# Robotic lawn mower for small gardens

**Who and why**
- Home owners with a small lawn inside a buried boundary wire. The mower roams, cuts and returns to its dock unattended.
- We build it for a large garden-machinery brand that reopens the price every year and whose dealers do the repairs. It is a middle-priced product: every piece must earn its cost, but not at the expense of safety.

**Volume**
- 20,000 a year.

**Mowing**
- Cutting width at least 180 mm. Cutting height 25 to 50 mm, changed without tools.
- At least 0.4 m/s; climbs 20 degrees.
- One hour per charge, at 22.2 V nominal and 55 W on average.

**Size and handling**
- Within 720 × 620 × 310 mm and 14 kg. One person carries it.
- Bears 200 N leaned on its top.
- Owners change worn cutting edges with a common hand tool.

**Safety**
- IEC 60335-2-107.
- Notices contact from any side before the push reaches 50 N.
- Lifting or tipping stops the blades, on slopes too.
- A manual stop works wherever it is struck, with 30 N or less, and does not rely on software.
- Blades stand within 2 s.

**Environment**
- Outdoors all season: sun, rain, soil and wet clippings. IP44.

**Existing dock**
- Its plug is 140 × 30 mm, lower corners rounded to 25 mm, with its middle 81 mm above the lawn.
- Behind the plug's face, a 75 mm wide tongue carries two upward contact faces, 1 mm proud of it, 36 mm apart, 94 mm above the lawn and 40 mm inside the nose.
- It supplies 26 V at 2.3 A.

**Shop**
- We have assembly, machining, sheet-metal and welding shops, and regular suppliers of castings, forgings, mouldings, rubber, springs, extrusions, gears, coatings and electronics.

---

**What the lawn asks**

I size the drive at the brief's limits: 14 kg on 20 degrees. Weight along the slope is 137 × sin 20° = 47 N, and I take rolling resistance on grass as a tenth of the load, 13 N. That makes 60 N, or 3.0 N m at each of two wheels of 100 mm radius.

A motor in the hub without gears would have to give those 3.0 N m itself. The 485 g motor I plan for the cutter gives 0.125 N m, so a hub motor would be far too heavy. I buy a 25 W brushless motor with a 63:1 planetary gearhead: 3.5 N m rated, 6 N m peak, 48 rpm, which is 0.5 m/s.

Two driven rear wheels, 400 mm apart, also steer. A steered axle would need a third actuator and could not turn on the spot in a corner. Two casters carry the nose, 315 mm ahead of the drive axle when they trail. I expect two thirds of the weight on the drive wheels. At 20 degrees they then need a friction coefficient of about 0.6 (44 N of push on 73 N of load at 11.9 kg), so the soft treads carry two staggered rows of lugs.

Each wheel's middle sits 33 mm outside a 6801 bearing in the motor flange. With 46 N on the wheel, the 12 mm shaft sees 46 × 33 / 170 = 9 MPa; a kerb's blow has yet to be worked out.

**Blades that give way**

A rigid 220 × 40 × 3 mm steel bar at 2,200 rpm holds about 22 J, and all of it stands behind the edge that meets a shoe. I choose three 2.5 g blades that swing on a disc. Each carries about 0.6 J and folds back under the rim. Spin holds it out with 0.00254 kg × 230² × 0.093 m = 12.5 N.

The blade circle is 220 mm. In a body 550 mm wide, the tips stay 165 mm inside the skirt's side edge. The motor drives the disc directly: 0.125 N m at 230 rad/s is 28.8 W. It runs both ways, so both edges of a blade wear.

**Moving the cutter without letting water in**

The height changes by 40 mm. A fixed motor with a sliding shaft would drag a seal over a shaft covered in clippings. Instead the whole motor moves, in a moulded cup that slides in a drum, and a folded EPDM bellows closes the gap to the chassis. The cup is a true 65.2 mm cylinder. The drum's drafted bore is narrowest at its lower end, 65.7 mm, so the play there is the same at every height.

A screw of 5 mm lead would need eight turns. I use a cam ring with three ramps that lift the cup 40 mm in 100 degrees, geared 3:1 to a knob that turns 300 degrees. The ramps stand at about 31 degrees and would run back. The cutter's 9 N or so asks 9 × 144 / 2π / 3 = 69 N mm at the knob. A ball pressed by 14 N at 18 mm radius into 45-degree notches holds 250 N mm, at nine heights from 20 to 60 mm.

**A body that feels**

Contact strips round the body would need about 2 m of sealed strip and would not feel a lift. I let the whole outer body float on four posts, 8 mm each way and 8 mm up. Rubber boots centre it with about 1.1 N/mm each, an estimate still to be tested, so full travel takes 4 × 1.1 × 8 = 35 N. Magnets in the body sit over three-axis Hall sensors under the 3 mm chassis roof, so they need no cable through the wall.

Lift springs give 0.5 N each as fitted and 1.9 N at full lift. They are soft so that the chassis drops away from a lifted body.

A load on the cover goes through sleeves onto the skirt's deck and into the posts' shoulders. If one post takes all 200 N, the deck sees 200 / 45 mm² = 4.4 MPa.

The stop is a bar across the top, about 187 mm wide. Its wedges open two sealed switches 1.6 mm down. An open contact or a broken lead clears a hardware latch, which cuts the motor supply and drops the brake relays. Pressing the bar further frees the rear hatch over the keys; a third switch keeps the mower still until that hatch is shut.

**Materials and processes**

At 20,000 a year the large pieces are injection moulded. A thermoformed cover would need some twenty bosses and sleeves glued in. The cover is ASA for sunlight, the skirt PP for knocks. PP's shrinkage varies more: half a percent over the 290 mm from the body's centre to the farthest screw is 1.45 mm, so the skirt's screw seats are slots with 1.5 mm of slip each way. Heat moves them too; that sum is still missing.

The lower chassis is PP-GF30, with slides for the motor pads. The upper chassis is PC-ABS. Ribs, bosses and most walls take draft; the cup's cylinder has none, as two slides form it. Where screws hold the motors and drive wheels through plastic, a brass sleeve is moulded in.

Caster forks are stamped from 2.5 mm steel and welded to headed spindles before plating. Posts and blade screws are cold headed, blades are stamped and ground, and the disc hub is turned.

I buy motors, bearings, seals, switches, connectors, display and battery. The pack is 22.2 V × 3.6 Ah = 80 Wh.

**Sealing, leads and assembly**

One sealed box holds all the boards. A 3 mm silicone cord lies in a 2.4 mm groove under 15 screws; O-rings and lip seals close the drives, and a membrane vent evens out the pressure. The dock and stop leads leave through M8 sockets, so the outer body comes off without opening the box. The blade motor's cable has a loop for the 40 mm of travel, and the leads to the upper half let it lift 100 mm before they are unplugged.

Drives and casters go on first, then bellows, drum, cam ring and pinion. The cutter drops in from above. The main and wire-sensor boards follow, then the upper chassis with its own boards. Battery, posts and wheels come next, then skirt and cover, and last the shield and the disc from below. A dealer reaches the battery from below, through a cover with eight screws. The owner changes a blade with a 2.5 mm hexagon key.

**Check against the brief**

- Size: met, 645 × 550 × 275 mm within 720 × 620 × 310 mm. Mass: I design for 11.9 of the 14 kg allowed. The pieces add up to about 10.3 kg without the harness, so it should hold; to be weighed, and carried by the tail's grip.
- Cutting width 220 mm (180 asked) and height 20 to 60 mm (25 to 50) by hand: met. Speed 0.5 m/s (0.4): met as long as the blade motor stays cool enough.
- 20 degrees: met for torque, 3.0 against 3.5 N m. Grip on wet grass is to be tested.
- One hour: 80 Wh at 55 W is 1.45 h, met with reserve if the average holds. A long climb draws more than 55 W, so the average is to be tested.
- 200 N on top: 4.4 MPa under a post is low for PP, which yields near 30, but the cover's skin, hatches and stop bar and the chassis arms under the posts are to be tested.
- Contact under 50 N: a steady push takes an estimated 35 N plus friction, but aslant 4 × 1.1 × 11.3 = 50 N, so the sensors must trip well before full travel. At full speed the mower carries 1.5 J and the boots absorb only 0.14 J, so the body reaches its stops, some 16 ms after the touch. The trip point and reading rate must be set for that; they and the peak are to be tested.
- Lift: missed on slopes. On a steep climb the light nose may rise with the body, and then the tilt sensor has to stop the blades. As that sensor must allow a 20-degree climb, it may act late, so before release the casters must be changed to sense that they have left the ground, and to stop the blades; the model still has casters without this sensing. I have yet to work out how far the spindles can drop in their bearings, as their tops stand only 1 mm under the skirt's deck, where a sealed sensor fits beside each, how its lead reaches the latch in the box, and how it tells a lift from a hollow in the lawn. To be tested on slopes, and on the level with tipping.
- Manual stop: met by calculation for a push in the middle, 12.5 N where the switches open and 21 N at full travel against 30 N, before friction. A blow at one end, which tilts the bar in its guides, is to be tested.
- Blades standing in 2 s: I expect 1.5 s with the motor shorted by its relay; to be tested.
- IP44 and IEC 60335-2-107: to be tested, the standard only once the casters sense a lift. A season outdoors: not shown; the skirt's PP must be a UV-stabilised grade, and soil and wet clippings are to be tried.
- Dock: the sizes fit, but closely. The nose opening narrows inward to about 142 mm, 1 mm a side over the plug, and the sprung contacts, 36 mm apart, are pressed by only 1.1 mm, so the play in height must be worked out. So must the voltage lost on charge: 26 V is 0.8 V over a full pack. Docking at a slight angle or on uneven ground is to be tested.
- Blade change with a common tool: met with the 2.5 mm key, but the screws are set in thread-locker. They must get a locking patch and come new with the blades; the model lacks that yet.
- Price: not costed.

The plastic cup sheds little heat. That stays open. A thermistor in the blade motor's winding lets the controller slow the mower before the motor overheats, but whether it still keeps up 0.4 m/s in thick grass on a hot day is to be worked out from the motor's losses and tested; if not, the cup needs a metal floor.

design.py (build123d, millimetres) builds the pieces and their assembly, and ends with product, the parts list, where each made piece names the folder of its shop programs. Its other words: bodies: what moves as one, the first standing still; joins: how the copies of a body hold; joints: a tree, each at 0 in the pose drawn; stops: copies that meet at the end of a range; couples: gears, screws, belts and cables; followers: pushed along until they touch; rolls: how it runs on the floor; springs: their two ends; cables: drawn only; order: each copy with the way it comes from, and how far; show: about six seconds of the product at work; along: threaded on before the wire is fixed; yearly: how many are made in a year; spec: the ratings, loads, sizes and flows of such a product; drives: what moves each axis; tools: tool points with their payload. Part 1 of 4:

FILE: design.py
"""Boundary-wire robotic lawn mower. +y is forward, +x the mower's right, the lawn is z = 0."""

import functools
import math

from build123d import *


DRAFT = 0.6  # usual draft of moulded faces, degrees
WALL_DRAFT = 1.5
SIDES = (-1, 1)  # left, right

# ---- Skin
SEAM_Z = 140  # lower edge of the white shell
SHELL_WALL = 3.4
# Control net of the shell, tail to nose: y on the centre line, bow (forward sweep at BOW_X), then x, z from the centre outward
BOW_X = 250
SHELL_NET = [
    (-127, 27, [(0, 126), (53, 127), (101, 128), (139, 129), (171, 130), (200, 129), (222, 127), (232, 125), (242, 120)]),
    (-116, 23, [(0, 162), (54, 163), (104, 164), (142, 164), (176, 164), (206, 164), (228, 157), (236, 141), (247, 123)]),
    (-82, 15, [(0, 216), (55, 215), (106, 212), (141, 208), (176, 205), (209, 204), (230, 197), (238, 160), (248, 127)]),
    (-15, 3, [(0, 248), (56, 246), (107, 241), (143, 237), (176, 234), (208, 233), (231, 230), (240, 179), (249, 129)]),
    (59, -6, [(0, 256), (56, 254), (110, 246), (140, 243), (171, 238), (204, 234), (229, 229), (242, 179), (253, 129)]),
    (132, -5, [(0, 258), (56, 255), (111, 245), (140, 241), (163, 219), (205, 212), (233, 204), (248, 167), (256, 129)]),
    (203, -12, [(0, 252), (53, 249), (106, 240), (134, 233), (157, 191), (204, 179), (243, 166), (254, 150), (256, 128)]),
    (273, -23, [(0, 233), (50, 231), (98, 225), (125, 215), (150, 176), (201, 165), (243, 157), (252, 147), (253, 128)]),
    (341, -39, [(0, 206), (45, 204), (86, 197), (113, 187), (141, 163), (189, 157), (231, 153), (243, 146), (245, 128)]),
    (398, -56, [(0, 172), (41, 171), (78, 168), (106, 163), (133, 153), (173, 148), (208, 146), (226, 141), (233, 126)]),
    (439, -68, [(0, 147), (39, 148), (74, 149), (101, 148), (127, 147), (161, 144), (192, 140), (212, 135), (225, 124)]),
    (457, -64, [(0, 129), (38, 128), (74, 127), (101, 127), (127, 128), (158, 128), (187, 126), (206, 124), (220, 120)]),
]
# Control polygons of the skirt's right half, tail to nose: at the seam, at the shoulder's crease and at the hem
SEAM_PLAN = [(0, -123), (108, -120), (205, -107), (239, -97), (245, -66), (250, 40), (257, 192), (241, 331), (190, 406), (97, 436), (0, 448)]
CREASE_PLAN = [(0, -143), (110, -140), (207, -122), (245, -109), (254, -70), (261, 44), (270, 195), (254, 348), (205, 429), (103, 467), (0, 487)]
HEM_PLAN = [(0, -151), (113, -148), (211, -132), (250, -115), (262, -72), (269, 46), (279, 200), (263, 356), (211, 441), (106, 480), (0, 501)]
HEM_Z, SKIRT_WALL = 49, 4
CREASE_TAIL, CREASE_NOSE, CREASE_BLEND = (-140, 127), (480, 111), 7  # y and z of the crease at both ends; half height of its rounding
SLOT_HALF, SLOT_Z, SLOT_TOP_R, SLOT_LOW_R = 73, (64, 99), 4, 27  # for the dock's plug
SLOT_LIP, SLOT_EDGE_R = 3.4, 2.5  # its edge is rounded, and turns in as a lip that is deepest at the bottom
RELIEF_TOP, RELIEF_FOOT, RELIEF_Z, RELIEF_R = 96, 122, 72, (18, 30)  # hand grip in the tail: half widths, height, blends at the top and into the hem
GRIP_HALF, GRIP_PROUD = 72, 2
TUCK, TUCK_Z = (76, 157, 172), 80  # a recess on each side of the grip: x inside, at the top and at the hem
TUCK_DEPTH = 1.8  # even, and within the wall

# ---- Centre strip: half width and y along its edge
STRIP_REAR = [(104, -135), (99.5, 0), (90, 140)]
STRIP_FRONT = [(90, 140), (81, 215), (66, 286)]
TRIM_EDGE = [(66, 285.8), (55, 316), (37, 342)]
PANEL_Y, BAR_Y, HATCH_Y = -64, (90, 140), 286  # the strip's cross seams
SEAM_GAP, SWING_GAP = 0.5, 1.8  # the rear hatch's edge swings back as it rises
PROUD, COVER_WALL, LIP_FOOT, EDGE_R = 3.5, 2.5, -3, 3  # hatches: heights of face and lip above the shell's surface
PANEL_PROUD = 4.5
LABEL_HALF, LABEL_Y, LABEL_DEPTH = 84, (-120, -75), 0.4
NOTCH_Y, NOTCH_WIDTH = (62, 140), 3
FINGER_Y, FINGER_D, FINGER_Z = 157, 27, 249
# Raised middle of the stop bar: y, half width at the foot and at the top, height at the ends and in the middle
BAR_RIDGE = [(93, 60, 54, 254, 257), (120, 71, 53, 269, 274), (127, 71, 53, 269, 274), (136, 70, 64, 252, 256)]
BAR_FOOT_Z, BAR_RIDGE_R = 250, 2

# ---- Axes
AXLE_Y, TRACK, WHEEL_R, WHEEL_WIDTH = 20, 400, 100, 35
DISC_Y, CUT_R, CUT_Z, CUT_TRAVEL = 178, 110, 40, 40  # blades 20 to 60 above the lawn
CASTER, CASTER_R, TRAIL = (140, 360), 40, 25
FLOAT = 8  # the shell's travel to each side, fore and aft, and upward
BAR_TRAVEL = 7  # a press on one end still gives its middle half of this
FRONT_HINGE, REAR_HINGE = (270, 227.5), (65, 250.3)  # y, z
HATCH_OPEN, FRONT_LUG_SLOPE, REAR_LUG_SLOPE = 80, -21.3, 4.9  # the open hatch lies against its lugs

# ---- Thread-forming screws, ISO 7049: pilot hole, boss and clearance hole
PILOT, BOSS, CLEAR = 3.3, 9, 4.5  # ST4.2
SMALL_PILOT, SMALL_BOSS, SMALL_CLEAR = 2.3, 6.4, 3.2  # ST2.9

# ---- Inside of the skirt and shell
DECK_Z = (136, 139.3)  # ledge that carries the shell
DECK_OPENING = [(106, -116), (114, -98), (130, -92), (130, -54), (162, -54), (168, -86), (229, -86), (229, 126), (196, 150), (190, 255), (160, 275), (150, 330), (105, 378)]
SHELL_SEATS, SEAT_T = {(124, -102): SEAM_Z, (215, 165): 164, (218, 228): SEAM_Z, (75, 398): SEAM_Z}, 4  # where the shell's bosses stand, and how high
SHELL_CENTRE, SEAT_SLIP = (0, 160), 1.5  # the seats are slots that point there, as skirt and shell shrink and swell unlike
SLEEVE_BORE, SLEEVE_WALL = 16, 1.4  # sleeves of the shell stand on the deck round the mount posts, and lead a load on top straight into them
DECK_RIBS, DECK_RIB_Z = [((133.5, -57), (133.5, -104)), ((158.5, -57), (158.5, -102)), ((166, 275.5), (230, 275.5)), ((160, 300.5), (228, 300.5))], 147  # beside the posts
SKIRT_RIBS = [((250, 145), (280, 145)), ((250, 205), (280, 205)), ((243, 335), (270, 343)), ((186, 398), (206, 428)), ((100, 440), (108, 480))]
SKIRT_RIB_Z, GRIP_FLANK = 78, ((123, -145), (102, -125))
LEAD_HOLE = (0, 394)  # for the charging leads
TRIM_SCREWS, TRIM_BOSS_Z = [(25, 312)], 200
# ---- Hatch frame
FRAME_Z, FRAME_Y, FRAME_GROW = (203.5, 206), (-62, 292), 7
FRAME_SEATS, EAR_T = {(116, -30): 206, (110, 110): 222, (93, 240): 206}, 2.5
CONSOLE_OPENING = [(56, -50), (56, 2), (76, 8), (76, 46), (8, 46), (8, 78)]
KNOB_OPENING = 70
LUG_X, LUG_ROOT, PIN_D, PIN_LENGTH = 27.5, 4.4, 3, 60
LUG_STAYS, LUG_STAY_Z = (150, 250), 221.5  # two ribs from each front lug to the side wall take a push on the open hatch: y of their outer ends, top
SADDLE_T, FRONT_SADDLE_X, REAR_SADDLE_X = 2.2, 24.2, 24.5  # they set each hatch's end play between its lugs
CLAMP_SPAN, CLAMP_DROP, CLAMP_T = 13, 5.5, 2
CATCHES, CATCH_Z = [(55, 162)], 243  # magnets that keep the front hatch shut
RESTS, REST_Z = [(84, -36)], 223  # where the rear hatch lies
BAR_POSTS, BAR_POST_D, BAR_POST_Z, BAR_SEAT_Z = [(60, 115)], 9, 222, (232.5, 248)
BAR_GUIDE, BEAM_Z, RIB_T = (10.6, 9.9), 228, 2  # oval bores for its posts, on a beam that takes a slap on the bar
# Three sealed microswitches lie flat in the frame and float with it: two under the stop bar, one under the rear hatch
MICRO_SIZE, MICRO_HOLES, MICRO_Z, STOP_SWITCHES, HATCH_SWITCH = (18.5, 6.5, 5.3), [(6.5, 0)], 214, [(10.5, 133)], (52, 57)
PLUNGER_D, PLUNGER_PROUD, PLUNGER_TRAVEL = 2.4, 3, 2.1  # the contact changes over at 0.8
STOP_LIFT, HATCH_LIFT, HATCH_RAMP = 1.8, 2, 4.2  # how far the bar's wedges and the hatch's finger press their plungers, and the finger's lead-in
CAM_Z, CAM_ANGLE = (215, 220.3), 30  # wedges on the stop bar: both switches open 1.6 down, whatever the shell does
SWITCH_LEAD_D, LEAD_GRIP_Y, LEAD_GRIP_Z, BEAM_NOTCH_X = 2.4, 150, 224, 78  # notches that grip their leads
LATCH_X, LATCH_Y, LATCH_ARM_Z, LATCH_GRIP = -14, 55, (216, 222), (225, 227)
COIL_X, COIL_D, COIL_WIRE, COIL_LEG, COIL_END = (8, 21), 5.2, 1, 18, 0.6  # torsion spring of the rear hatch
COIL_SADDLE_X = COIL_X[0] - SADDLE_T / 2 - 0.5  # a saddle beside the coil keeps both legs on their seats
# A magnet lies over each three-axis Hall sensor: a bump tilts its field the way of the bump, a lift weakens it and leaves it upright
FRONT_SENSORS, REAR_SENSOR = [(58, 238)], (-68, -22)
# ---- Charging contacts
HOLDER_Z, HOLDER_Y, HOLDER_HALF = (102, 105), (408, 464), 54
HOLDER_SCREWS, CONTACTS = [(34, 418)], [(18, 422)]
CONTACT_WIDTH, CONTACT_T, CONTACT_R = 12, 0.5, 2
CONTACT_RUNS, CONTACT_BENDS, CONTACT_TAIL = (14, 16, 10, 6), (-30, 55, -25), 7  # straights and bends from the tail
SILL_Y = 460  # the contacts' tips lie sprung on a sill

# ---- Chassis
TUB = [(98, -84), (98, -22), (150, -22), (150, 66), (105, 120), (105, 300), (70, 345)]  # right half at the rim
TUB_R, TUB_WALL, SPLIT_Z = 10, 4, 132
REAR_FLOOR_Z, FRONT_FLOOR_Z, STEP_Y = 58, 100, 54
FLANGE_WIDTH, FLANGE_T, LID_FLANGE_T = 15, 4.4, 3.5
CORD_D, CORD_AT, GROOVE_WIDTH, GROOVE_DEPTH = 3, 2.2, 3.7, 2.4  # sealing cord
LID_SCREWS = [(45, -94), (108, -66), (154, -26), (160, 58), (115, 135), (115, 235), (95, 329), (0, 355)]
REAR_ARM = [(108, -90), (114, -97.5), (179, -97.5), (179, -42), (160, -30), (108, -30)]
FRONT_ARM = [(112, 246), (220, 258), (220, 318), (160, 378), (122, 378), (78, 345), (112, 300)]
ARM_RIBS = [((103, 268), (156, 274)), ((103, 296), (156, 296)), ((97, 308), (132, 351)), ((78, 334), (128, 358)), ((147, 350), (172, 312))]
FLOOR_RIBS = [((-112, 104), (112, 104)), ((-103, 268), (103, 268))]
HARNESS_FORKS, HARNESS_Z = [(88, 150), (88, 240)], 118
BAY, BAY_SIZE, BAY_TOP = (0, -40), (136, 44), 129  # battery bay, open below
PACK_SIZE, PAD_SIZE = (116, 40, 68), (60, 30, 4.5)  # twelve 18650 cells, 6S2P
PACK_SOCKET, PACK_SOCKET_Z, PACK_PLUG, PACK_PITCH, PACK_LEAD = (62, -46), (62, 76), (5, 12, 7), 3.5, (62, -52)  # on the pack's end, so that it is unplugged from below
STRAP_SCREWS, STRAP_SIZE = [(79, -40)], (170, 16, 2)
COVER_SCREWS, COVER_SIZE, COVER_ROOM = [(x, y) for x in (28, 84) for y in (-71.5, -8.5)], (187, 77), (174, 49)
GASKET_FREE, GASKET_T, GASKET_HOLE = 3, 2, 7.6  # closed-cell foam: as cut, and as squeezed down to the cover's collars
LID_WALL, LID_LOW_Z, ROOF_Z = 3, 156, 198
TOWER_HALF, TOWER_Y, TOWER_R = 88, (-58, 276), 16
CHARGE_SOCKET, STOP_SOCKET, VENT = (0, 324), (112, 62), (-55, 300)
M8_FLANGE, M8_THREAD, M8_OUTLET = 3, 7, (20, 18)  # M8 connectors, IEC 61076-2-104; how far out and up the leads leave a plug
# ---- Shell mounts
MOUNTS = [(146, -70), (186, 288)]
MOUNT_FLOOR_Z, SLIDER_SIZE, POST_D, STEM_D = 103.2, (39.4, 23.4, 6), 12, 8
FOOT_AF, FOOT_R, FOOT_T, FOOT_D = 18, 3, 3, 23.4  # a square foot, so that the post can't turn under its screw; across as headed
MOUNT_CUP, MOUNT_SCREW_X, CAP_T, CAP_BORE, COLLAR_D, COLLAR_H = (59, 48), 25, 2.5, 32, 36, 4
BOOT_TOP_Z, BOOT_WALL, BOOT_FOLDS = 135.5, 1.2, [(18.3, 3), (21.5, 9.5), (11.5, 13), (18, 18), (7, 22)]  # middle of its wall: radius, height over the cap
LIFT_SPRING = (11.6, 0.6, 15)  # outside, wire, fitted length

# ---- Wheel drive
PAD_X, PAD_SCREWS = 162, [(y, z) for y in (-25, 25) for z in (-20, 20)]
GEARHEAD_D, GEARHEAD_LENGTH, WHEEL_MOTOR_LENGTH, GEARHEAD_PCD, GEAR_RATIO = 42, 48, 62, 36, 63
SHAFT_D, HEX_AF, HEX_X = 12, 10, (180, 203)
MOTOR_FLANGE_T, BEARING_AT, SEAL_AT = 4, 2.5, 9
LIMITER, WHEEL_LIMITER = (4.3, 6), (6.6, 9, 3.4)  # moulded-in brass sleeves take the preload of the motors' and wheels' screws: bore, outside, length
RIM_R, RIM_T, WEB_T, SPOKES, TREAD_R, LUGS = 90, 3.4, 3.8, 10, 95, 22
# ---- Casters
FORK_T, FORK_INSIDE, FORK_TOP_Z, FORK_Y, FORK_EYE_R, FORK_BEND_R, FORK_HOLES = 2.5, 30.2, 100, (-20, 14), 11, 2.5, (8.1, 8.2)
SWIVEL_BEARINGS_Z, SPINDLE_D, SPINDLE_TOP_Z = (104, 125), 7.97, 135
CASTER_RIM_R, CASTER_WIDTH, SPACER = 34, 28, (12, 1.5, 13.7)
PRESS = 0.2  # by which a seat's crush ribs are under its bearing, and a shaft seal over its seat
SEAT_PLAY, CRUSH_RIBS = 0.1, 8  # between the ribs a seat is this much over its bearing
# ---- Cutter, at the middle of its travel
BLADE_SIZE, BLADE_TAIL, BLADE_HOLE, BLADE_BEVEL = (35, 18, 0.6), 8, 5.8, 18
PIVOT_R = math.sqrt(CUT_R**2 - (BLADE_SIZE[1] / 2) ** 2) - BLADE_SIZE[0] + BLADE_TAIL
BLADE_ANGLES, DISC_R, DISC_T, DISC_RIM_Z, DISC_TOP_Z = (90, 210, 330), 96, 3, 41, 50
INSERT_AF, INSERT_LENGTH, INSERT_NECK = 7, 8, (5.6, 2)  # hexagon inserts for the blades' screws; their groove, across and long
HUB_D, HUB_BOSS_D, HUB_BORE, HUB_FLANGE_T, HUB_TOP_Z, HUB_SCREW_R, HUB_SPIGOT = 38, 18, 8, 5, 60.4, 14, (14, 2.5)
SET_SCREW_Z, SPINDLE_FLAT = 57.5, 3.5
SHIELD_R, SHIELD_T, SHIELD_RIM_Z, SHIELD_SCREW_R, SHIELD_COLLAR = 118, 2.8, 47, 27, 5.8
CUP_Z, CUP_D, CUP_WALL, BLADE_MOTOR, BLADE_MOTOR_Z, BLADE_MOTOR_PCD = (61, 157.5), 65.2, 3, (44, 60), 70, 34
CUP_LUG_Z, CUP_LUG_R, CUP_LUG_ANGLES, CUP_RIM_D, CUP_RIM_Z = 151.5, 2.2, (30, 150, 270), 65.6, 146
BELLOWS_R, BELLOWS_FOLDS, BELLOWS_WALL, BELLOWS_LIP, FLOOR_HOLE = (37.5, 45.5), 6, 2.2, 1.2, 95
DRUM_BORE, DRUM_D, DRUM_TOP_Z, DRUM_FLANGE_R, DRUM_SCREW_R, DRUM_FLANGE_T = 65.7, 74, 174, 64, 58, 3.2
DRUM_FLANGE_Z = (FRONT_FLOOR_Z + TUB_WALL + BELLOWS_LIP, FRONT_FLOOR_Z + TUB_WALL + BELLOWS_LIP + DRUM_FLANGE_T)
RING_BORE, RING_D, RING_WAIST_Z, RING_TURN = 74.5, 81.5, 126, 100  # cam ring: three ramps lift the cup in RING_TURN degrees
KEEPER_Z, RING_END_PLAY = 178, 0.8  # the ring turns free under a collar of the upper chassis
RING_TOP_Z = KEEPER_Z - RING_END_PLAY
MODULE, RING_TEETH, PINION_TEETH, FACE_WIDTH = 1.5, 57, 19, 8
MASTER_Z = DRUM_FLANGE_Z[1] + FACE_WIDTH / 2  # one tooth of the ring ends here, and one gap of the pinion is bridged above: the gears turn only as timed
KNOB_Y = DISC_Y + MODULE * (RING_TEETH + PINION_TEETH) / 2
KNOB_TURN = RING_TURN * RING_TEETH / PINION_TEETH
POINTER_HALF = 10  # degrees; it is the knob's stop too
KNOB_R, KNOB_HUB_D, KNOB_T, KNOB_HUB_Z, SLEEVE_Z, STEPS = 25, 16, 3, 181, 186, 9  # nine heights, 5 apart
SPINDLE_AF, SPINDLE_CORNER, SPINDLE_Z = 7, 2.5, (120, 197)  # square, with one corner off: it enters pinion and knob in one position only
BALL_D, BALL_R, BALL_Z, BALL_POCKET_Z = 5, 18, 196.6, 183

# ---- Boards
BOARD_T, BOARD_R, POWER_PIN_HOLE = 1.6, 2, 1.7
MAIN_BOARD, MAIN_SIZE, MAIN_Z, MAIN_HOLES = (0, 40), (156, 152), 141, [(30, -68), (70, 26), (46, 64), (0, 24)]
PANEL_BOARD, PANEL_SIZE, PANEL_Z, PANEL_HOLES = (0, -21), (152, 60), 185.9, [(x, side * y) for x, y in ((57, 21), (17, 26.5)) for side in SIDES]
KEYS, KEY_D, KEYMAT_SIZE = [(20 * i, 15 * j) for i in range(-2, 3) for j in (-1, 0, 1)], 10, (100, 46)
KEYMAT_RIM, KEYMAT_BEAD, KEY_FOOT = 2, (1.4, 1), 5.25  # the bead, wide and high, is squeezed flat; the switches are 5 high
BUZZER, SOUND_PORT, MEMBRANE = (-64, -32), 6, (12, 0.3)
WIRE_BOARD, WIRE_SIZE, WIRE_Z, WIRE_HOLES = (0, 300), (150, 28), 113, [(42, 0)]
HALL_SIZE, HALL_Z, HALL_HOLES = (38, 20), PANEL_Z, [(14.5, 0)]
DISPLAY, DISPLAY_Z, DISPLAY_HOLES, WINDOW_SIZE = (-14, 28), 185.7, (75, 31), (69, 23, 1.5)  # 1602 module
MAIN_SWITCH = (54, 26)
# Keyed plugs: kind -> ways, pitch, side entry
PLUGS = {"Motor plug": (8, 2.5, True), "Blade plug": (9, 2.5, False), "Stop plug": (6, 2.5, False), "Signal plug": (4, 2.5, False), "Sensor plug": (4, 2.5, True), "Charge plug": (2, 2.5, True), "Battery plug": (3, 3.96, True), "Switch plug": (2, 3.96, False), "Panel plug": (12, 2.5, False)}
# Their sockets on each board: reference -> kind, x, y of the middle of the pins, turn (at 0 a side entry faces -y), underside
MAIN_SOCKETS = {
    "J1": ("Battery plug", 54.5, -62, 0, False), "J2": ("Motor plug", -68, 4, 270, False), "J3": ("Motor plug", 68, 4, 90, False), "J4": ("Blade plug", -22, 68, 180, False),
    "J5": ("Charge plug", 66, 66, 180, False), "J6": ("Sensor plug", -66, 66, 180, False), "J7": ("Panel plug", 20, -54, 0, False), "J8": ("Stop plug", 22, 28, 0, False),
    "J9": ("Signal plug", -56, 34, 0, False), "J10": ("Signal plug", 56, 34, 0, False), "J11": ("Switch plug", 54, -42, 0, False),
}
PANEL_SOCKETS = {"J1": ("Panel plug", 20, 7.5, 180, True), "J2": ("Panel plug", -27, 7.5, 180, True)}  # pin 1 to the left, as on the main board and the display
WIRE_SOCKETS = {"J1": ("Sensor plug", -26, -4, 0, False)}
HALL_SOCKETS = {"J1": ("Signal plug", 0, -5, 0, True)}


# ---------------------------------------------------------------- Features that many pieces share
def both(points):
    """The points and their mirror images across the centre plane."""
    return [(side * x, y) for x, y in points for side in (SIDES if x else (1,))]


def seats(heights):
    """x, y, z of the screw seats on both sides."""
    return [(x, y, z) for place, z in heights.items() for x, y in both([place])]


def outline(half):
    """A symmetric polygon from its right half, tail to nose."""
    return [*half, *[(-x, y) for x, y in reversed(half)]]


def polar(radius, angles, centre=(0, 0)):
    return [(centre[0] + radius * math.cos(math.radians(a)), centre[1] + radius * math.sin(math.radians(a))) for a in angles]


def lean(height, angle=DRAFT):
    """How far a drafted face moves over that height."""
    return abs(height) * math.tan(math.radians(angle))


def plan(points, radius=0.0, grow=0.0):
    """A polygon with rounded corners, as a sketch; grow moves its edge outward."""
    with BuildSketch() as sketch:
        turn = sum(a[0] * b[1] - a[1] * b[0] for a, b in zip(points, [*points[1:], points[0]]))
        Polygon(*(points if turn > 0 else points[::-1]), align=None)
        if radius:
            fillet(sketch.vertices(), radius)
        if grow:
            offset(amount=grow, kind=Kind.INTERSECTION)
    return sketch.sketch


def oblong(width, length, at=((0, 0),), radius=0.0, angle=0.0):
    """Rectangles about the given centres, as a sketch."""
    with BuildSketch() as sketch:
        with Locations(*at):
            RectangleRounded(width, length, radius, rotation=angle) if radius else Rectangle(width, length, rotation=angle)
    return sketch.sketch


def drafted(sketch, z0, z1, angle=DRAFT):
    """The sketch, laid at z0 and drawn up or down to z1, narrowing by the draft angle."""
    with BuildPart() as prism:
        for face in sketch.faces():
            extrude(face if face.normal_at().Z > 0 else -face, abs(z1 - z0), taper=angle)
        if z1 < z0:
            mirror(about=Plane.XY, mode=Mode.REPLACE)
    return prism.part.translate((0, 0, z0))


def turned(profile):
    """A body of revolution about z from (radius, z) corners."""
    with BuildPart() as body:
        revolve(Plane.XZ * plan(profile), Axis.Z)
    return body.part


def pegs(d, z0, z1, at=((0, 0),), angle=DRAFT, lead=0.0):
    """Round bosses or core pins, d across at z0 and narrowing toward z1; lead flares the end at z0 (a hole's lead-in)."""
    mouth = [(d / 2 + lead, z0), (d / 2, z0 + math.copysign(lead, z1 - z0))] if lead else [(d / 2, z0)]
    peg = turned([(0, z0), *mouth, (d / 2 - lean(z1 - z0, angle), z1), (0, z1)])
    return [Pos(*place) * peg for place in at]


def bores(d, z0, z1, at=((0, 0),), lead=0.0):
    """Seats and short holes without draft."""
    return pegs(d, z0, z1, at, 0, lead)


def ribbed_seats(d, z0, z1, at=((0, 0),), lead=0.5):
    """Seats for a bearing of diameter d, open at z0. Its ring crushes the edges of narrow ribs, and hardly stretches the boss."""
    edge = (d - PRESS) / 2
    with BuildPart() as seat:
        with BuildSketch(Plane.XY.offset(z0)):
            Circle((d + SEAT_PLAY) / 2)
            with PolarLocations(0, CRUSH_RIBS, 180 / CRUSH_RIBS):
                Polygon((edge, 0), (edge + 1, -1), (edge + 1, 1), align=None, mode=Mode.SUBTRACT)
        extrude(amount=z1 - z0)
        join(pegs(d + SEAT_PLAY + 2 * lead, z0, z0 + math.copysign(lead + 1, z1 - z0), angle=45))
    return [Pos(*place) * seat.part for place in at]


def slip_slot(d, z0, z1, place, angle=DRAFT):
    """As a peg, but long by the slip on each side, toward the shell's centre."""
    with BuildSketch() as slot:
        with Locations(place):
            SlotCenterToCenter(2 * SEAT_SLIP, d, rotation=math.degrees(math.atan2(place[1] - SHELL_CENTRE[1], place[0] - SHELL_CENTRE[0])))
    return drafted(slot.sketch, z0, z1, angle)


def rib(a, b, thick, z0, z1):
    """A drafted rib from a to b in plan, rooted at z0."""
    way = Vector(*b) - Vector(*a)
    return drafted(oblong(way.length, thick, [((a[0] + b[0]) / 2, (a[1] + b[1]) / 2)], angle=math.degrees(math.atan2(way.Y, way.X))), z0, z1)


def block(x, y, z):
    """A box between the given pairs of coordinates."""
    return Solid.make_box(x[1] - x[0], y[1] - y[0], z[1] - z[0], Plane((x[0], y[0], z[0])))


def cut(*tools):
    add([solid for tool in tools for solid in (tool if isinstance(tool, list) else tool.solids())], mode=Mode.SUBTRACT)


def join(*bodies):
    add([solid for body in bodies for solid in (body if isinstance(body, list) else body.solids())])


def keep(body):
    add(body, mode=Mode.INTERSECT)


# ---------------------------------------------------------------- Skin
def spline_point(points, t):
    """The point at t (0 to 1) of the cubic B-spline that the points control."""
    spans = len(points) - 3
    knots = [0, 0, 0, *[k / spans for k in range(spans + 1)], 1, 1, 1]
    first = min(max(int(t * spans), 0), spans - 1)
    work = list(points[first : first + 4])
    for level in (1, 2, 3):
        for k in range(3, level - 1, -1):
            low, high = knots[first + k], knots[first + k + 4 - level]
            work[k] = work[k - 1] + (work[k] - work[k - 1]) * ((t - low) / (high - low))
    return work[3]


@functools.cache
def shell_section(u):
    """Control points of the shell's cross section at u (0 at the tail, 1 at the nose), left to right."""
    net = [[Vector(x, y + bow * (x / BOW_X) ** 2, z) for x, z in [*[(-x, z) for x, z in half[:0:-1]], *half]] for y, bow, half in SHELL_NET]
    return [spline_point(column, u) for column in zip(*net)]


@functools.cache
def shell_point(u, v, step=1e-4):
    """A point of the shell's surface and its normal."""
    here = spline_point(shell_section(u), v)
    return here, (spline_point(shell_section(u), v + step) - here).cross(spline_point(shell_section(u + step), v) - here).normalized()


@functools.cache
def dome(height, strip=False, rows=45, columns=56):
    """All that lies under the shell's surface, raised by height; strip gives only the part along the centre."""
    along = range(rows - 4) if strip else range(rows + 1)
    across = range(16, columns - 15, 2) if strip else range(columns + 1)
    sections = []
    for row in along:
        points = [point + normal * height for point, normal in (shell_point(row / rows, column / columns) for column in across)]
        sections.append(Wire([Edge.make_spline(points, parameters=list(range(len(points))))]))
    return Solid.extrude(Shell.make_loft(sections).face(), (0, 0, -SEAM_Z - 60))


def ring_points(half, per_span=4):
    """Points round the closed B-spline of a symmetric control polygon."""
    corners = [Vector(*p) for p in [*half, *[(-x, y) for x, y in half[-2:0:-1]]]]
    weights = [((1 - f) ** 3, 3 * f**3 - 6 * f * f + 4, -3 * f**3 + 3 * f * f + 3 * f + 1, f**3) for f in (k / per_span for k in range(per_span))]
    return [sum((corners[(i + k - 1) % len(corners)] * (w / 6) for k, w in enumerate(four)), Vector()) for i in range(len(corners)) for four in weights]


def skirt_ring(z, inset):
    """The skirt's level section at z: an upright band and a sloping shoulder, blended at the crease."""
    rings = [ring_points(half) for half in (HEM_PLAN, CREASE_PLAN, SEAM_PLAN)]
    points, rates = [], []
    for hem, crease, seam in zip(*rings):
        level = CREASE_TAIL[1] + (CREASE_NOSE[1] - CREASE_TAIL[1]) * (crease.Y - CREASE_TAIL[0]) / (CREASE_NOSE[0] - CREASE_TAIL[0])
        band, shoulder = (crease - hem) / (level - HEM_Z), (seam - crease) / (SEAM_Z - level)
        share = min(max((z - level + CREASE_BLEND) / (2 * CREASE_BLEND), 0), 1)
        points.append(hem + band * (z - HEM_Z) + (shoulder - band) * (CREASE_BLEND * share**2 + max(z - level - CREASE_BLEND, 0)))
        rates.append(band + (shoulder - band) * share)
    moved = []
    for k, (point, rate) in enumerate(zip(points, rates)):
        inward = Vector(0, 0, 1).cross(points[(k + 1) % len(points)] - points[k - 1]).normalized()
        moved.append(point + inward * inset * math.hypot(1, rate.dot(inward)) + Vector(0, 0, z))
    return Wire([Edge.make_spline(moved, periodic=True, parameters=list(range(len(moved) + 1)))])


@functools.cache
def skirt_body(inset, z0, z1, rings=22):
    return Solid.make_loft([skirt_ring(z0 + (z1 - z0) * k / rings, inset) for k in range(rings + 1)])


def strip_plan(y0, y1, grow=0.0):
    """The centre strip between two cross seams, as a sketch; grow widens it."""
    edge = STRIP_FRONT if y0 >= STRIP_FRONT[0][1] else STRIP_REAR
    with BuildSketch() as sketch:
        with BuildLine():
            right = ThreePointArc(*[(x + grow, y) for x, y in edge])
            left = mirror(right, Plane.YZ)
            Line(right @ 0, (-(right @ 0).X, (right @ 0).Y))
            Line(right @ 1, (-(right @ 1).X, (right @ 1).Y))
        make_face()
        with Locations((0, (y0 + y1) / 2)):
            Rectangle(BOW_X, y1 - y0, mode=Mode.INTERSECT)
    return sketch.sketch


def strip_prism(y0, y1, grow=0.0, z0=200):
    return drafted(strip_plan(y0, y1, grow), z0, 290)


def crown(prism, height, radius, ends=0.0):
    """The prism's part under the raised surface, its long edges rounded by radius and its cross edges by ends."""
    with BuildPart() as cover:
        add(prism)
        keep(dome(height, True))
        face = max(cover.faces(), key=lambda f: f.area * (f.normal_at().Z > 0.3))
        fillet([edge for edge in face.edges() if abs(edge.center().X) > 5], radius)
        if ends:
            face = max(cover.faces(), key=lambda f: f.area * (f.normal_at().Z > 0.3))
            fillet([edge for edge in face.edges() if abs(edge.center().X) < 5], ends)
    return cover.part


def cover_room(y0, y1, wall=COVER_WALL):
    """The hollow under a hatch or the stop bar."""
    return crown(strip_prism(y0 + wall, y1 - wall, -wall), PROUD - wall, 1)


def cover_body(y0, y1):
    """A hatch's or the stop bar's outer body, down to the foot of its lip."""
    return crown(strip_prism(y0, y1), PROUD, EDGE_R, 1) - dome(LIP_FOOT, True)


def trim_plan(grow=0.0):
    with BuildSketch() as sketch:
        with BuildLine():
            side = ThreePointArc(*TRIM_EDGE)
            mirror(side, Plane.YZ)
            TangentArc(side @ 1, (-TRIM_EDGE[-1][0], TRIM_EDGE[-1][1]), tangent=side % 1)
            Line(TRIM_EDGE[0], (-TRIM_EDGE[0][0], TRIM_EDGE[0][1]))
        make_face()
        if grow:
            offset(amount=grow, kind=Kind.INTERSECTION)
    return sketch.sketch


def surface_z(x, y, height):
    """Height of the raised surface over a place in plan."""
    return max(point.Z for point, _ in dome(height).find_intersection_points(Axis((x, y, 0), (0, 0, 1))))


def shell_pilot(x, y, z0):
    """A boss's hole, cored to the level of the wall."""
    wall = Plane(Face(Wire.make_polygon([(*place, surface_z(*place, 0.3 - SHELL_WALL)) for place in polar(PILOT, (0, 120, 240), (x, y))])))
    return pegs(PILOT, z0, wall.origin.Z + PILOT, [(x, y)], 0.5, 0.5)[0].split(wall, Keep.BOTTOM)


def screw_wells(heights, floor, thick, pin=lambda d, z0, z1, place: pegs(d, z0, z1, [place])):
    """Clearance holes through the seats, and a well for the screw's head under each seat that stands on a pillar."""
    holes = [pin(CLEAR + 0.1, z - thick, z, (x, y)) for x, y, z in seats(heights)]
    return holes + [pin(BOSS + 0.2, floor, z - thick, (x, y)) for x, y, z in seats(heights) if z - thick > floor]


def shell_opening():
    with BuildPart() as opening:
        add(drafted(strip_plan(STRIP_REAR[0][1], BAR_Y[1] - 0.1, SEAM_GAP + 0.7), SEAM_Z - 7, 290))
        add(strip_prism(BAR_Y[1], HATCH_Y, SEAM_GAP + 0.1))
        add(drafted(oblong(2 * STRIP_FRONT[0][0], 6, [(0, BAR_Y[1])]), 200, 290))
        add(strip_prism(NOTCH_Y[0], NOTCH_Y[1] - 0.2, NOTCH_WIDTH))
    return opening.part


def at_mounts(body):
    return [Pos(*place) * body for place in both(MOUNTS)]


def make_shell():
    with BuildPart() as room:
        add(dome(-SHELL_WALL))
        # bosses for the skirt, the hatch frame and the nose trim
        cut(*[pegs(BOSS + 2 * lean(50), z + 50, z, [(x, y)]) for x, y, z in seats(SHELL_SEATS | FRAME_SEATS)])
        cut(pegs(13, TRIM_BOSS_Z + 25, TRIM_BOSS_Z, both(TRIM_SCREWS)))
        inner, outer, high = SLEEVE_BORE / 2, SLEEVE_BORE / 2 + SLEEVE_WALL, 75
        sleeve = turned([(inner, SEAM_Z - 1), (outer, SEAM_Z - 1), (outer + lean(high, 0.5), SEAM_Z + high), (inner - lean(high, 0.5), SEAM_Z + high)])
        cut(at_mounts(sleeve))
    with BuildPart() as shell:
        add(dome(0))
        split(bisect_by=Plane.XY.offset(SEAM_Z), keep=Keep.TOP)
        cut(room.part)
        cut(shell_opening())
        cut(*[shell_pilot(*seat) for seat in seats(SHELL_SEATS | FRAME_SEATS)])
        cut(pegs(8.8, TRIM_BOSS_Z + 25, TRIM_BOSS_Z - 1, both(TRIM_SCREWS)))
        split(bisect_by=Plane.YZ)
        mirror(about=Plane.YZ)
    return shell.part


def slot_tool(grow=0.0, flare=12):
    """The nose slot, which flares outward."""
    with BuildSketch() as sketch:
        with Locations((0, sum(SLOT_Z) / 2)):
            Rectangle(2 * SLOT_HALF, SLOT_Z[1] - SLOT_Z[0])
        fillet(sketch.vertices().group_by(Axis.Y)[0], SLOT_LOW_R)
        fillet(sketch.vertices().group_by(Axis.Y)[-1], SLOT_TOP_R)
        offset(amount=lean(16, flare) + grow)
    return Pos(0, HEM_PLAN[-1][1] - 4) * Rot(90, 0, 0) * drafted(sketch.sketch, 0, 32, flare)


def slot_lip():
    """The slot's lip, as far in as the wall above it lets the core draw."""
    level = SLOT_Z[1] - SLOT_TOP_R
    top, foot = skirt_ring(level, SKIRT_WALL).translate((0, 0, 10)), skirt_ring(level, SKIRT_WALL - 1).translate((0, 0, HEM_Z - level))
    return slot_tool(SLOT_LIP) - Solid.make_loft([foot, top])


def relief_tool(reach=40):
    """The hand grip in the tail's lower edge."""
    wing, low = RELIEF_FOOT + RELIEF_R[1], HEM_Z - 0.5
    with BuildPart() as relief:
        with BuildSketch(Plane.XZ.offset(-GRIP_FLANK[1][1] + 8)) as sketch:
            add(plan(outline([(wing, HEM_Z - 10), (wing, low), (RELIEF_FOOT, low), (RELIEF_TOP, RELIEF_Z)])))
            for half, radius in zip((RELIEF_TOP, RELIEF_FOOT), RELIEF_R):
                fillet([v for v in sketch.vertices() if abs(abs(v.X) - half) < 1e-6], radius)
        extrude(amount=reach)
    return relief.part


def tuck_tool(reach=50):
    """The two shallow recesses beside the hand grip."""
    inner, top, foot = TUCK
    with BuildPart() as tucks:
        with BuildSketch(Plane.XZ.offset(-GRIP_FLANK[1][1])) as sketch:
            add(plan([(inner, HEM_Z - 0.5), (foot, HEM_Z - 0.5), (top, TUCK_Z), (inner, TUCK_Z)]))
            fillet(sketch.vertices().group_by(Axis.Y)[-1].sort_by(Axis.X)[-1], 10)
            mirror(about=Plane.YZ)
        extrude(amount=reach)
        cut(skirt_body(TUCK_DEPTH, HEM_Z - 1, TUCK_Z + 1, 3))
    return tucks.part


def panel_prism(inset=0.0, z0=SEAM_Z - 9):
    return drafted(strip_plan(STRIP_REAR[0][1], PANEL_Y - inset + lean(80), 0.7 - inset), z0, 290)


def mirrored_ribs(lines, thick, z0, z1):
    return [rib((side * a[0], a[1]), (side * b[0], b[1]), thick, z0, z1) for a, b in lines for side in SIDES]


def make_skirt():
    with BuildPart() as panel:
        add(crown(panel_prism(), PANEL_PROUD, 4))
        cut(dome(LIP_FOOT, True))
        label = drafted(oblong(2 * LABEL_HALF, LABEL_Y[1] - LABEL_Y[0], [(0, sum(LABEL_Y) / 2)], 4), 240, SEAM_Z + 9)
        cut(label - dome(PANEL_PROUD - LABEL_DEPTH, True))
    with BuildPart() as room:
        add(skirt_body(SKIRT_WALL, HEM_Z - 1, DECK_Z[0]))
        cut(*mirrored_ribs(SKIRT_RIBS, 2.6, DECK_Z[0] + 1, SKIRT_RIB_Z))
        cut(slot_lip())
    with BuildPart() as flanks:
        join(*mirrored_ribs([GRIP_FLANK], 3.2, DECK_Z[0], HEM_Z + 3))
        fillet(flanks.edges().group_by(Axis.Z)[0].group_by(Axis.Y)[-1], 14)
        keep(skirt_body(SKIRT_WALL - 1, HEM_Z - 1, DECK_Z[0] + 1.5))
    with BuildPart() as skirt:
        add(skirt_body(0, HEM_Z, DECK_Z[1]))
        join(panel.part, skirt_body(-GRIP_PROUD, RELIEF_Z - 2, RELIEF_Z + 4, 3) & drafted(oblong(2 * GRIP_HALF, 20, [(0, HEM_PLAN[0][1])]), RELIEF_Z - 3, RELIEF_Z + 5, 20))
        cut(room.part)
        cut(panel_prism(SHELL_WALL, SEAM_Z - 11) & dome(PANEL_PROUD - SHELL_WALL, True))
        cut(drafted(plan(outline(DECK_OPENING), 5), DECK_Z[0] - 0.5, DECK_Z[1] + 0.2, 1), slot_tool(), relief_tool())
        skin = max(skirt.faces(), key=lambda f: f.area)
        fillet(max(skin.inner_wires(), key=lambda w: w.center().Y).edges(), SLOT_EDGE_R)
        cut(tuck_tool())
        join(flanks.part)
        # seats for the shell's bosses, sleeves for the mount posts, bosses for the contact holder
        join(*[slip_slot(BOSS + 5, DECK_Z[1], z + 2.5, (x, y)) for x, y, z in seats(SHELL_SEATS)], pegs(STEM_D + 2.2, DECK_Z[1], DECK_Z[1] + LIFT_SPRING[2] - FLOAT, both(MOUNTS)))
        join(pegs(BOSS + 0.6, DECK_Z[0], HOLDER_Z[1], both(HOLDER_SCREWS)))
        pad = (SLEEVE_BORE / 2 - SEAT_SLIP, SLEEVE_BORE / 2 + SLEEVE_WALL + 2 * SEAT_SLIP)  # for the shell's sleeves
        join(at_mounts(turned([(pad[0], DECK_Z[1]), (pad[1], DECK_Z[1]), (pad[1], SEAM_Z), (pad[0], SEAM_Z)])), *mirrored_ribs(DECK_RIBS, 2.2, DECK_Z[1], DECK_RIB_Z))
        cut(*[slip_slot(BOSS + 1, z + 2.5, z, (x, y), 8) for x, y, z in seats(SHELL_SEATS)], *screw_wells(SHELL_SEATS, DECK_Z[0], SEAT_T, slip_slot))
        cut(pegs(STEM_D + 0.5, DECK_Z[0], SEAM_Z + 8, both(MOUNTS), 0.5, 0.4), pegs(12, DECK_Z[0], SEAM_Z, [LEAD_HOLE], 2))
        cut(pegs(PILOT, HOLDER_Z[1], HOLDER_Z[1] + 12, both(HOLDER_SCREWS), 0.5, 0.5), pegs(5.4, DECK_Z[1], HOLDER_Z[1] + 14.5, both(HOLDER_SCREWS)))
    return skirt.part


def make_nose_trim():
    with BuildPart() as trim:
        add(drafted(trim_plan(), 185, 240))
        keep(dome(PROUD, True))
        face = max(trim.faces(), key=lambda f: f.area * (f.normal_at().Z > 0.3))
        fillet([edge for edge in face.edges() if edge.center().Y > TRIM_EDGE[0][1] + 5], 2.4)
        cut(dome(0.15, True))
        join(under_cover(pegs(8.4, TRIM_BOSS_Z + 25, TRIM_BOSS_Z + 0.3, both(TRIM_SCREWS))))  # two bosses end short in the shell's sleeves, so the screws draw it down
        cut(pegs(PILOT, TRIM_BOSS_Z + 0.3, TRIM_BOSS_Z + 14, both(TRIM_SCREWS), 0.5, 0.5))
    return trim.part


def under_cover(*bodies):
    """Bosses and ribs, ended within a hatch's skin."""
    with BuildPart() as features:
        join(*bodies)
        keep(dome(PROUD - COVER_WALL / 2, True))
    return features.part


def along_x(y, z):
    """Lays a piece's z axis along +x."""
    return Pos(0, y, z) * Rot(0, 90, 0)


def clamp_screws(hinge):
    return [(0, hinge[0] + side * CLAMP_SPAN / 2) for side in SIDES]


def hinge_seat(hinge, *saddles):
    """Saddles for the hinge pin and the bosses of its clamp"""
    y, z = hinge
    with BuildPart() as seat:
        join(drafted(oblong(SADDLE_T, 8, [(x, y) for x in saddles]), z + 12, z - 1), drafted(oblong(SADDLE_T, CLAMP_SPAN, [(0, y)]), z + 12, z - 1))
        join(drafted(oblong(2.2, 5, both([(PIN_LENGTH / 2 + 1.2, y)])), z + 12, z - 1))  # end stops
        join([Pos(*place) * Rot(0, 0, -90 * side) * pegs(SMALL_BOSS + 0.4, z + 12, z - CLAMP_DROP)[0] for place, side in zip(clamp_screws(hinge), SIDES)])
        cut(along_x(y, z) * Cylinder(PIN_D / 2, PIN_LENGTH, mode=Mode.PRIVATE), block((-LUG_X, LUG_X), (y - PIN_D / 2, y + PIN_D / 2), (z - 2, z)))
    return seat.part


def hinge_pilots(hinge):
    return pegs(SMALL_PILOT, hinge[1] - CLAMP_DROP, hinge[1] + 2.8, clamp_screws(hinge), 0.5, 0.3)


FRONT_HATCH_Y = (BAR_Y[1] + SEAM_GAP / 2, HATCH_Y - SEAM_GAP)
REAR_HATCH_Y = (PANEL_Y + SWING_GAP, BAR_Y[0] - SEAM_GAP)
STOP_BAR_Y = (BAR_Y[0], BAR_Y[1] - 0.1)
MICROSWITCHES = [*[Pos(*place, MICRO_Z) for place in both(STOP_SWITCHES)], Pos(*HATCH_SWITCH, MICRO_Z) * Rot(0, 0, -90)]  # the plunger points along their -y
MICRO_SCREWS = [tuple((switch * Pos(*hole)).position)[:2] for switch in MICROSWITCHES for hole in both(MICRO_HOLES)]
PLUNGER_Z, PLUNGER_TIP = MICRO_Z + MICRO_SIZE[2] / 2, MICRO_SIZE[1] / 2 + PLUNGER_PROUD  # a free plunger ends this far from its switch's middle


def make_front_hatch():
    finger = [(0, FINGER_Y)]
    with BuildPart() as hatch:
        add(cover_body(*FRONT_HATCH_Y))
        cut(cover_room(*FRONT_HATCH_Y))
        join(under_cover(hinge_seat(FRONT_HINGE, FRONT_SADDLE_X, -FRONT_SADDLE_X), pegs(FINGER_D + 2 * COVER_WALL, 262, FINGER_Z - COVER_WALL, finger, 3), pegs(10.4, 262, CATCH_Z, both(CATCHES))))
        cut(pegs(FINGER_D, 262, FINGER_Z, finger, 3), hinge_pilots(FRONT_HINGE))
        cut(bores(6.15, CATCH_Z, CATCH_Z + 3, both(CATCHES), 0.3), pegs(4.6, CATCH_Z + 3, CATCH_Z + 8, both(CATCHES)))
    return hatch.part

def make_rear_hatch():
    y, z = REAR_HINGE
    with BuildPart() as hatch:
        add(cover_body(*REAR_HATCH_Y))
        cut(cover_room(*REAR_HATCH_Y))
        latch_leg = drafted(oblong(4.4, 7.6, [(LATCH_X, LATCH_Y + 3.8 - lean(35))]), LATCH_GRIP[0] + 35, LATCH_GRIP[0])
        spring_pad = drafted(oblong(8, SADDLE_T, [(COIL_X[0] + 1.5, y - COIL_LEG + 2)]), z + 9, z + (COIL_D + COIL_WIRE) / 2)
        # a ribbed finger holds the hatch switch closed while the hatch is shut
        face, middle, root = HATCH_SWITCH[0] - PLUNGER_TIP + HATCH_LIFT, HATCH_SWITCH[1], PLUNGER_Z + 42
        knee, nose = middle + 0.8, middle + 0.8 + HATCH_RAMP
        cam = plan([(face - 3, middle - 2), (face, middle - 2), (face, knee), (face - lean(HATCH_RAMP, CAM_ANGLE), nose), (face - 3, nose)], grow=lean(root - PLUNGER_Z))
        join(under_cover(drafted(cam, root, PLUNGER_Z - 4), rib((face - 11, middle), (face - 2, middle), 2.4, root, PLUNGER_Z)))
        join(under_cover(hinge_seat(REAR_HINGE, REAR_SADDLE_X, -REAR_SADDLE_X, COIL_SADDLE_X), latch_leg, spring_pad, drafted(oblong(2.4, 10, both(RESTS)), REST_Z + 20, REST_Z)))
        cut(hinge_pilots(REAR_HINGE))
    return hatch.part


def bar_ridge(inset=0.0):
    """The stop bar's raised middle, or the room in it."""
    sections = []
    for k, (y, foot, top, end, middle) in enumerate(BAR_RIDGE):
        y += inset * (1.5, 0.3, -0.3, -0.9)[k]
        foot, top, end, middle, base = foot - 1.4 * inset, top - 0.5 * inset, end - inset, middle - inset, BAR_FOOT_Z - 2 * inset
        with BuildLine(Plane.XZ.offset(-y)) as section:
            Polyline((top, end), (foot, base), (-foot, base), (-top, end))
            ThreePointArc((-top, end), (0, middle), (top, end))
        sections.append(section.wire())
    ridge = Solid.make_loft(sections, ruled=True)
    return ridge if inset else ridge.fillet(BAR_RIDGE_R, [edge for edge in ridge.edges() if edge.bounding_box().max.Z > BAR_RIDGE[1][3] - 1 and edge.bounding_box().min.Z > BAR_FOOT_Z + 1])


def make_stop_bar():
    posts = both(BAR_POSTS)
    with BuildPart() as inside:
        # guide posts with ribs that seat the springs, a wedge for each stop switch, and the latch's web
        post = pegs(BAR_POST_D + 2 * lean(277 - BAR_POST_Z, 0.5), 277, BAR_POST_Z, angle=0.5)[0].fuse(*[drafted(oblong(18.6, 2.2, angle=a), 277, BAR_SEAT_Z[1]) for a in (0, 90)])
        join(*[Pos(*place) * Rot(0, 0, 45) * post for place in posts])
        face, (foot, knee) = STOP_SWITCHES[0][1] - PLUNGER_TIP + STOP_LIFT, CAM_Z
        fins = drafted(oblong(4.4, 11, [(x, face + lean(277 - knee, 0.5) - 5.5) for x, _ in both(STOP_SWITCHES)]), 277, foot, 0.5)
        reach = lean(knee - foot + 1, CAM_ANGLE)
        bevel = plan([(face - reach, foot - 1), (face + reach, foot - 1), (face + reach, 2 * knee - foot + 1)])
        join(fins - extrude(Plane.YZ * bevel, BAR_POSTS[0][0], both=True, mode=Mode.PRIVATE))
        join(drafted(oblong(4.4, 18, [(LATCH_X, BAR_Y[0] + 5)]), 277, LATCH_ARM_Z[0], 0.5) & strip_prism(*STOP_BAR_Y))
        cut(pegs(PILOT, BAR_POST_Z, 277, posts, 0.5, 0.5))
        keep(bar_ridge(COVER_WALL / 2) + dome(PROUD - COVER_WALL / 2, True))
    with BuildPart() as bar:
        add(crown(strip_prism(*STOP_BAR_Y), PROUD, EDGE_R, 1))
        join(bar_ridge())
        cut(dome(LIP_FOOT, True))
        cut(cover_room(*STOP_BAR_Y))
        cut(bar_ridge(COVER_WALL))
        join(inside.part)
        # arm and pawl that latch the rear hatch until the bar is pressed
        face = LATCH_Y - 0.2
        with BuildSketch(Plane.YZ.offset(LATCH_X)):
            add(plan([(face - 9, LATCH_ARM_Z[0]), (BAR_Y[0] + 3, LATCH_ARM_Z[0]), (BAR_Y[0] + 3, LATCH_ARM_Z[1]), (face + 0.06, LATCH_ARM_Z[1]), (face, LATCH_GRIP[1]), (face - 1, LATCH_GRIP[1]), (face - 8.9, LATCH_ARM_Z[1])]))
        arm = extrude(amount=2, both=True, mode=Mode.PRIVATE)
        join(arm & drafted(oblong(3.2, 80, [(LATCH_X, REAR_HINGE[0])]), LATCH_ARM_Z[0], LATCH_GRIP[1] + 1))
    return bar.part


SHELL_MAGNETS = [*both(FRONT_SENSORS), REAR_SENSOR]


def frame_plan(grow):
    with BuildSketch() as sketch:
        with BuildLine():
            right = ThreePointArc((101.5 + grow, FRAME_Y[0] + FRAME_GROW - grow), (STRIP_FRONT[0][0] + 1 + grow, BAR_Y[1]), (68 + grow, FRAME_Y[1] - FRAME_GROW + grow))
            mirror(right, Plane.YZ)
            for end in (right @ 0, right @ 1):
                Line(end, (-end.X, end.Y))
        make_face()
    return sketch.sketch


def hinge_lug(x, hinge, slope):
    """A lug for the hinge pin; the open hatch's tail lies against its sloping front."""
    y, z = hinge
    high = z - FRAME_Z[1]
    toe = 3.5 + lean(high, slope)
    levels = [(FRAME_Z[1], LUG_ROOT, 9 - min(toe, 3.5), toe), (z + 1.4, LUG_ROOT - 2 * lean(high), 3.5, 3.5), (z + 3.4, LUG_ROOT - 2 * lean(high) - 0.6, 1.6, 1.6)]
    return Solid.make_loft([(Pos(0, 0, level) * oblong(thick, back + front, [(x, y + (front - back) / 2)])).wire() for level, thick, back, front in levels], ruled=True)


def lug_windows(top):
    """Let the core form the front lugs' overhang."""
    toe = FRONT_HINGE[0] + 3.5 + lean(FRONT_HINGE[1] - FRAME_Z[1], FRONT_LUG_SLOPE)
    return drafted(oblong(LUG_ROOT + 2, 12, both([(LUG_X, toe + 6)])), FRAME_Z[0], top)


def make_hatch_frame():
    """The tray under the hatches"""
    floor, top = FRAME_Z
    posts, magnets, post_y = both(BAR_POSTS), SHELL_MAGNETS, BAR_POSTS[0][1]
    beyond, lug_y = STRIP_REAR[0][0] + FRAME_GROW, FRONT_HINGE[0] - 6
    with BuildPart() as ribs:  # the beam under the stop bar, and ribs from the lugs and the rests; all end in the walls or the beam
        join(rib((-beyond, post_y), (beyond, post_y), RIB_T, top, BEAM_Z), *mirrored_ribs([((LUG_X, REAR_HINGE[0] + 3), (LUG_X, post_y))], RIB_T, top, top + 12))
        join(*mirrored_ribs([((x + 4, y), (beyond, y)) for x, y in RESTS], RIB_T - 0.2, top, top + 10))
        join(*mirrored_ribs([((LUG_X - 1, lug_y), (beyond, y)) for y in LUG_STAYS], RIB_T, top, LUG_STAY_Z))
        join(*mirrored_ribs([((LUG_X + 5, lug_y - 1), (LUG_X + 5, FRAME_Y[1]))], RIB_T, top, top + 4))
        keep(drafted(frame_plan(FRAME_GROW - 1.5), floor, BEAM_Z + 1))
    with BuildPart() as frame:
        add(drafted(frame_plan(FRAME_GROW), floor, 262))
        keep(dome(-SHELL_WALL - 0.4, True))
        cut(drafted(frame_plan(FRAME_GROW - 3 + lean(262 - top)), 262, top))
        join(*[drafted(oblong(23, 15, [(x - math.copysign(4, x), y)], 7), floor, top) for x, y, _ in seats(FRAME_SEATS)])
        join(*[pegs(BOSS + 4.6, top, z, [(x, y)]) for x, y, z in seats(FRAME_SEATS) if z > top])
        join(*[hinge_lug(side * LUG_X, hinge, slope) for side in SIDES for hinge, slope in ((FRONT_HINGE, FRONT_LUG_SLOPE), (REAR_HINGE, REAR_LUG_SLOPE))])
        cut(lug_windows(top))
        leg_y = REAR_HINGE[0] + (COIL_D + COIL_WIRE) / 2
        join(drafted(oblong(10, 2.4, [(COIL_X[1] + 1.5, leg_y + 1.2 - lean(27))]), top, REAR_HINGE[1] - 11))  # seat of the torsion spring
        join(pegs(SMALL_BOSS + 1.2, top, CATCH_Z - 2.4, both(CATCHES)), drafted(oblong(10, 2.4, both(RESTS)), top, REST_Z), pegs(14, top, top + 4, magnets))
        join(pegs(17.8, top, BAR_SEAT_Z[0], posts), pegs(14, BAR_SEAT_Z[0], BAR_SEAT_Z[1] - BAR_TRAVEL, posts))
        join(ribs.part, pegs(SMALL_BOSS, top, MICRO_Z, MICRO_SCREWS))
        for (x, y), z in FRAME_SEATS.items():  # a web to each pillar, two gussets on each flat ear
            webs = [((x - 11.5, y), (x - 5, y))] if z > top else [((x - 10.4, y + side * 6.2), (x, y + side * 6.2)) for side in SIDES]
            join(*mirrored_ribs(webs, RIB_T - 0.4 * (z == top), top, max(z - 1, top + 6)))
        with BuildSketch(mode=Mode.PRIVATE) as guides:
            with Locations(*posts):
                SlotOverall(*BAR_GUIDE)
        cut(pegs(13.4, floor, BAR_POST_Z, posts), drafted(guides.sketch, BAR_SEAT_Z[1] - BAR_TRAVEL, BAR_POST_Z, 0.5))
        cut(pegs(SMALL_PILOT, CATCH_Z - 2.4, CATCH_Z - 14, both(CATCHES), 0.5, 0.3), pegs(3.6, floor, CATCH_Z - 16, both(CATCHES)), bores(10.15, top + 4, top - 1, magnets, 0.4))
        cut(drafted(plan(outline(CONSOLE_OPENING), 3), floor, top), pegs(KNOB_OPENING, floor, top, [(0, KNOB_Y)]), drafted(oblong(16, 24, [(0, FRONT_HINGE[0])], 3), floor, top))
        cut(pegs(SMALL_PILOT, MICRO_Z, top - 0.5, MICRO_SCREWS, 0.5, 0.3), *screw_wells(FRAME_SEATS, floor, EAR_T))
        grip = SWITCH_LEAD_D - 0.2 + 2 * lean(250 - LEAD_GRIP_Z)
        cut(drafted(oblong(16, grip, [(STRIP_FRONT[0][0] + FRAME_GROW, LEAD_GRIP_Y)]), 250, LEAD_GRIP_Z), drafted(oblong(grip, 4 * RIB_T, [(BEAM_NOTCH_X, post_y)]), 250, LEAD_GRIP_Z))
        cut(*[along_x(*hinge) * Cylinder(PIN_D / 2 + 0.12, PIN_LENGTH + 4, mode=Mode.PRIVATE) for hinge in (FRONT_HINGE, REAR_HINGE)])
    return frame.part


def make_hinge_clamp():
    """Presses the hinge pin into the hatch's saddles"""
    with BuildPart() as clamp:
        add(drafted(oblong(8, CLAMP_SPAN + 8, radius=3.5), 0, CLAMP_T))
        add(drafted(oblong(7, 2.4), CLAMP_T, CLAMP_T + CLAMP_DROP - PIN_D / 2, 1))
        cut(bores(SMALL_CLEAR, 0, CLAMP_T, clamp_screws((0, 0))))
    return clamp.part


def make_hatch_spring():
    """Torsion spring that throws the rear hatch open; the coil is drawn plain, the origin is on the hinge axis"""
    r = COIL_D / 2
    with BuildPart() as spring:
        with BuildSketch(Plane.YZ.offset(COIL_X[0])):
            Circle(r + COIL_WIRE / 2 + 0.01)
            Circle(r - COIL_WIRE / 2 - 0.01, mode=Mode.SUBTRACT)
        extrude(amount=COIL_X[1] - COIL_X[0])
        add(Solid.make_cylinder(COIL_WIRE / 2, COIL_LEG, Plane((COIL_X[0] + COIL_END, 0, r), z_dir=(0, -1, 0))))
        add(Solid.make_cylinder(COIL_WIRE / 2, COIL_LEG, Plane((COIL_X[1] - COIL_END, r, 0), z_dir=(0, 0, -1))))
    return spring.part


def contact_path():
    """Middle line of a charging contact, from its tail."""
    with BuildLine() as line:
        path = Line((-CONTACT_TAIL, -CONTACT_T / 2), (CONTACT_RUNS[0] - CONTACT_TAIL, -CONTACT_T / 2))
        for run, angle in zip(CONTACT_RUNS[1:], CONTACT_BENDS):
            bend = JernArc(path @ 1, path % 1, CONTACT_R + CONTACT_T / 2, angle)
            path = Line(bend @ 1, bend @ 1 + (bend % 1) * run)
    return line.line


def sill_z():
    return HOLDER_Z[0] + contact_path().vertices().sort_by(Axis.X)[-1].Y - CONTACT_T / 2


def sill_windows():
    """Notches in the holder's roof, down to the sills."""
    return drafted(oblong(CONTACT_WIDTH + 1.6, 10, [(x, SILL_Y + 1) for x, _ in both(CONTACTS)]), HOLDER_Z[1], sill_z(), 2)


def make_contact_holder():
    """Roof and cheeks behind the nose slot that guide the dock's plug."""
    low, top = HOLDER_Z
    with BuildPart() as holder:
        add(drafted(oblong(2 * HOLDER_HALF, HOLDER_Y[1] - HOLDER_Y[0], [(0, sum(HOLDER_Y) / 2)], 4), low, top))
        join(*mirrored_ribs([((42, HOLDER_Y[0] + 8), (HOLDER_HALF - 3, HOLDER_Y[1] - 4))], 3, low, SLOT_Z[0] + 12))
        join(pegs(SMALL_BOSS, top, top + 8, both(CONTACTS)), rib((0, HOLDER_Y[0] + 22), (0, HOLDER_Y[1] - 4), 2.4, low, low - 8))
        join(drafted(oblong(1.6, 10, [(x + side * (CONTACT_WIDTH / 2 + 1), y) for x, y in both(CONTACTS) for side in SIDES]), low, low - 1.5))  # keep the contacts straight
        join(drafted(oblong(CONTACT_WIDTH + 6, 5, [(x, SILL_Y) for x, _ in both(CONTACTS)]), low, sill_z() - 2, 1))
        cut(sill_windows())
        cut(pegs(SMALL_PILOT, low, top + 6.5, both(CONTACTS), 0.5, 0.3), bores(CLEAR, low, top, both(HOLDER_SCREWS)))
    return holder.part


def make_charge_contact():
    """A leaf that the dock's plug presses up; its screw is at the origin, its top face at z = 0."""
    with BuildPart() as contact:
        with BuildSketch(Plane.YZ):
            trace(contact_path().edges(), CONTACT_T)
        extrude(amount=CONTACT_WIDTH / 2, both=True)
        cut(bores(SMALL_CLEAR, -1, 1))
    return contact.part


# ---------------------------------------------------------------- Chassis, all of it
def moved(points, by):
    return [(x + by[0], y + by[1]) for x, y in points]


def tub_plan(grow=0.0):
    with BuildSketch() as sketch:
        add(plan(outline(TUB), TUB_R))
        if grow:
            offset(amount=grow, kind=Kind.INTERSECTION if grow < TUB_R else Kind.ARC)
    return sketch.sketch
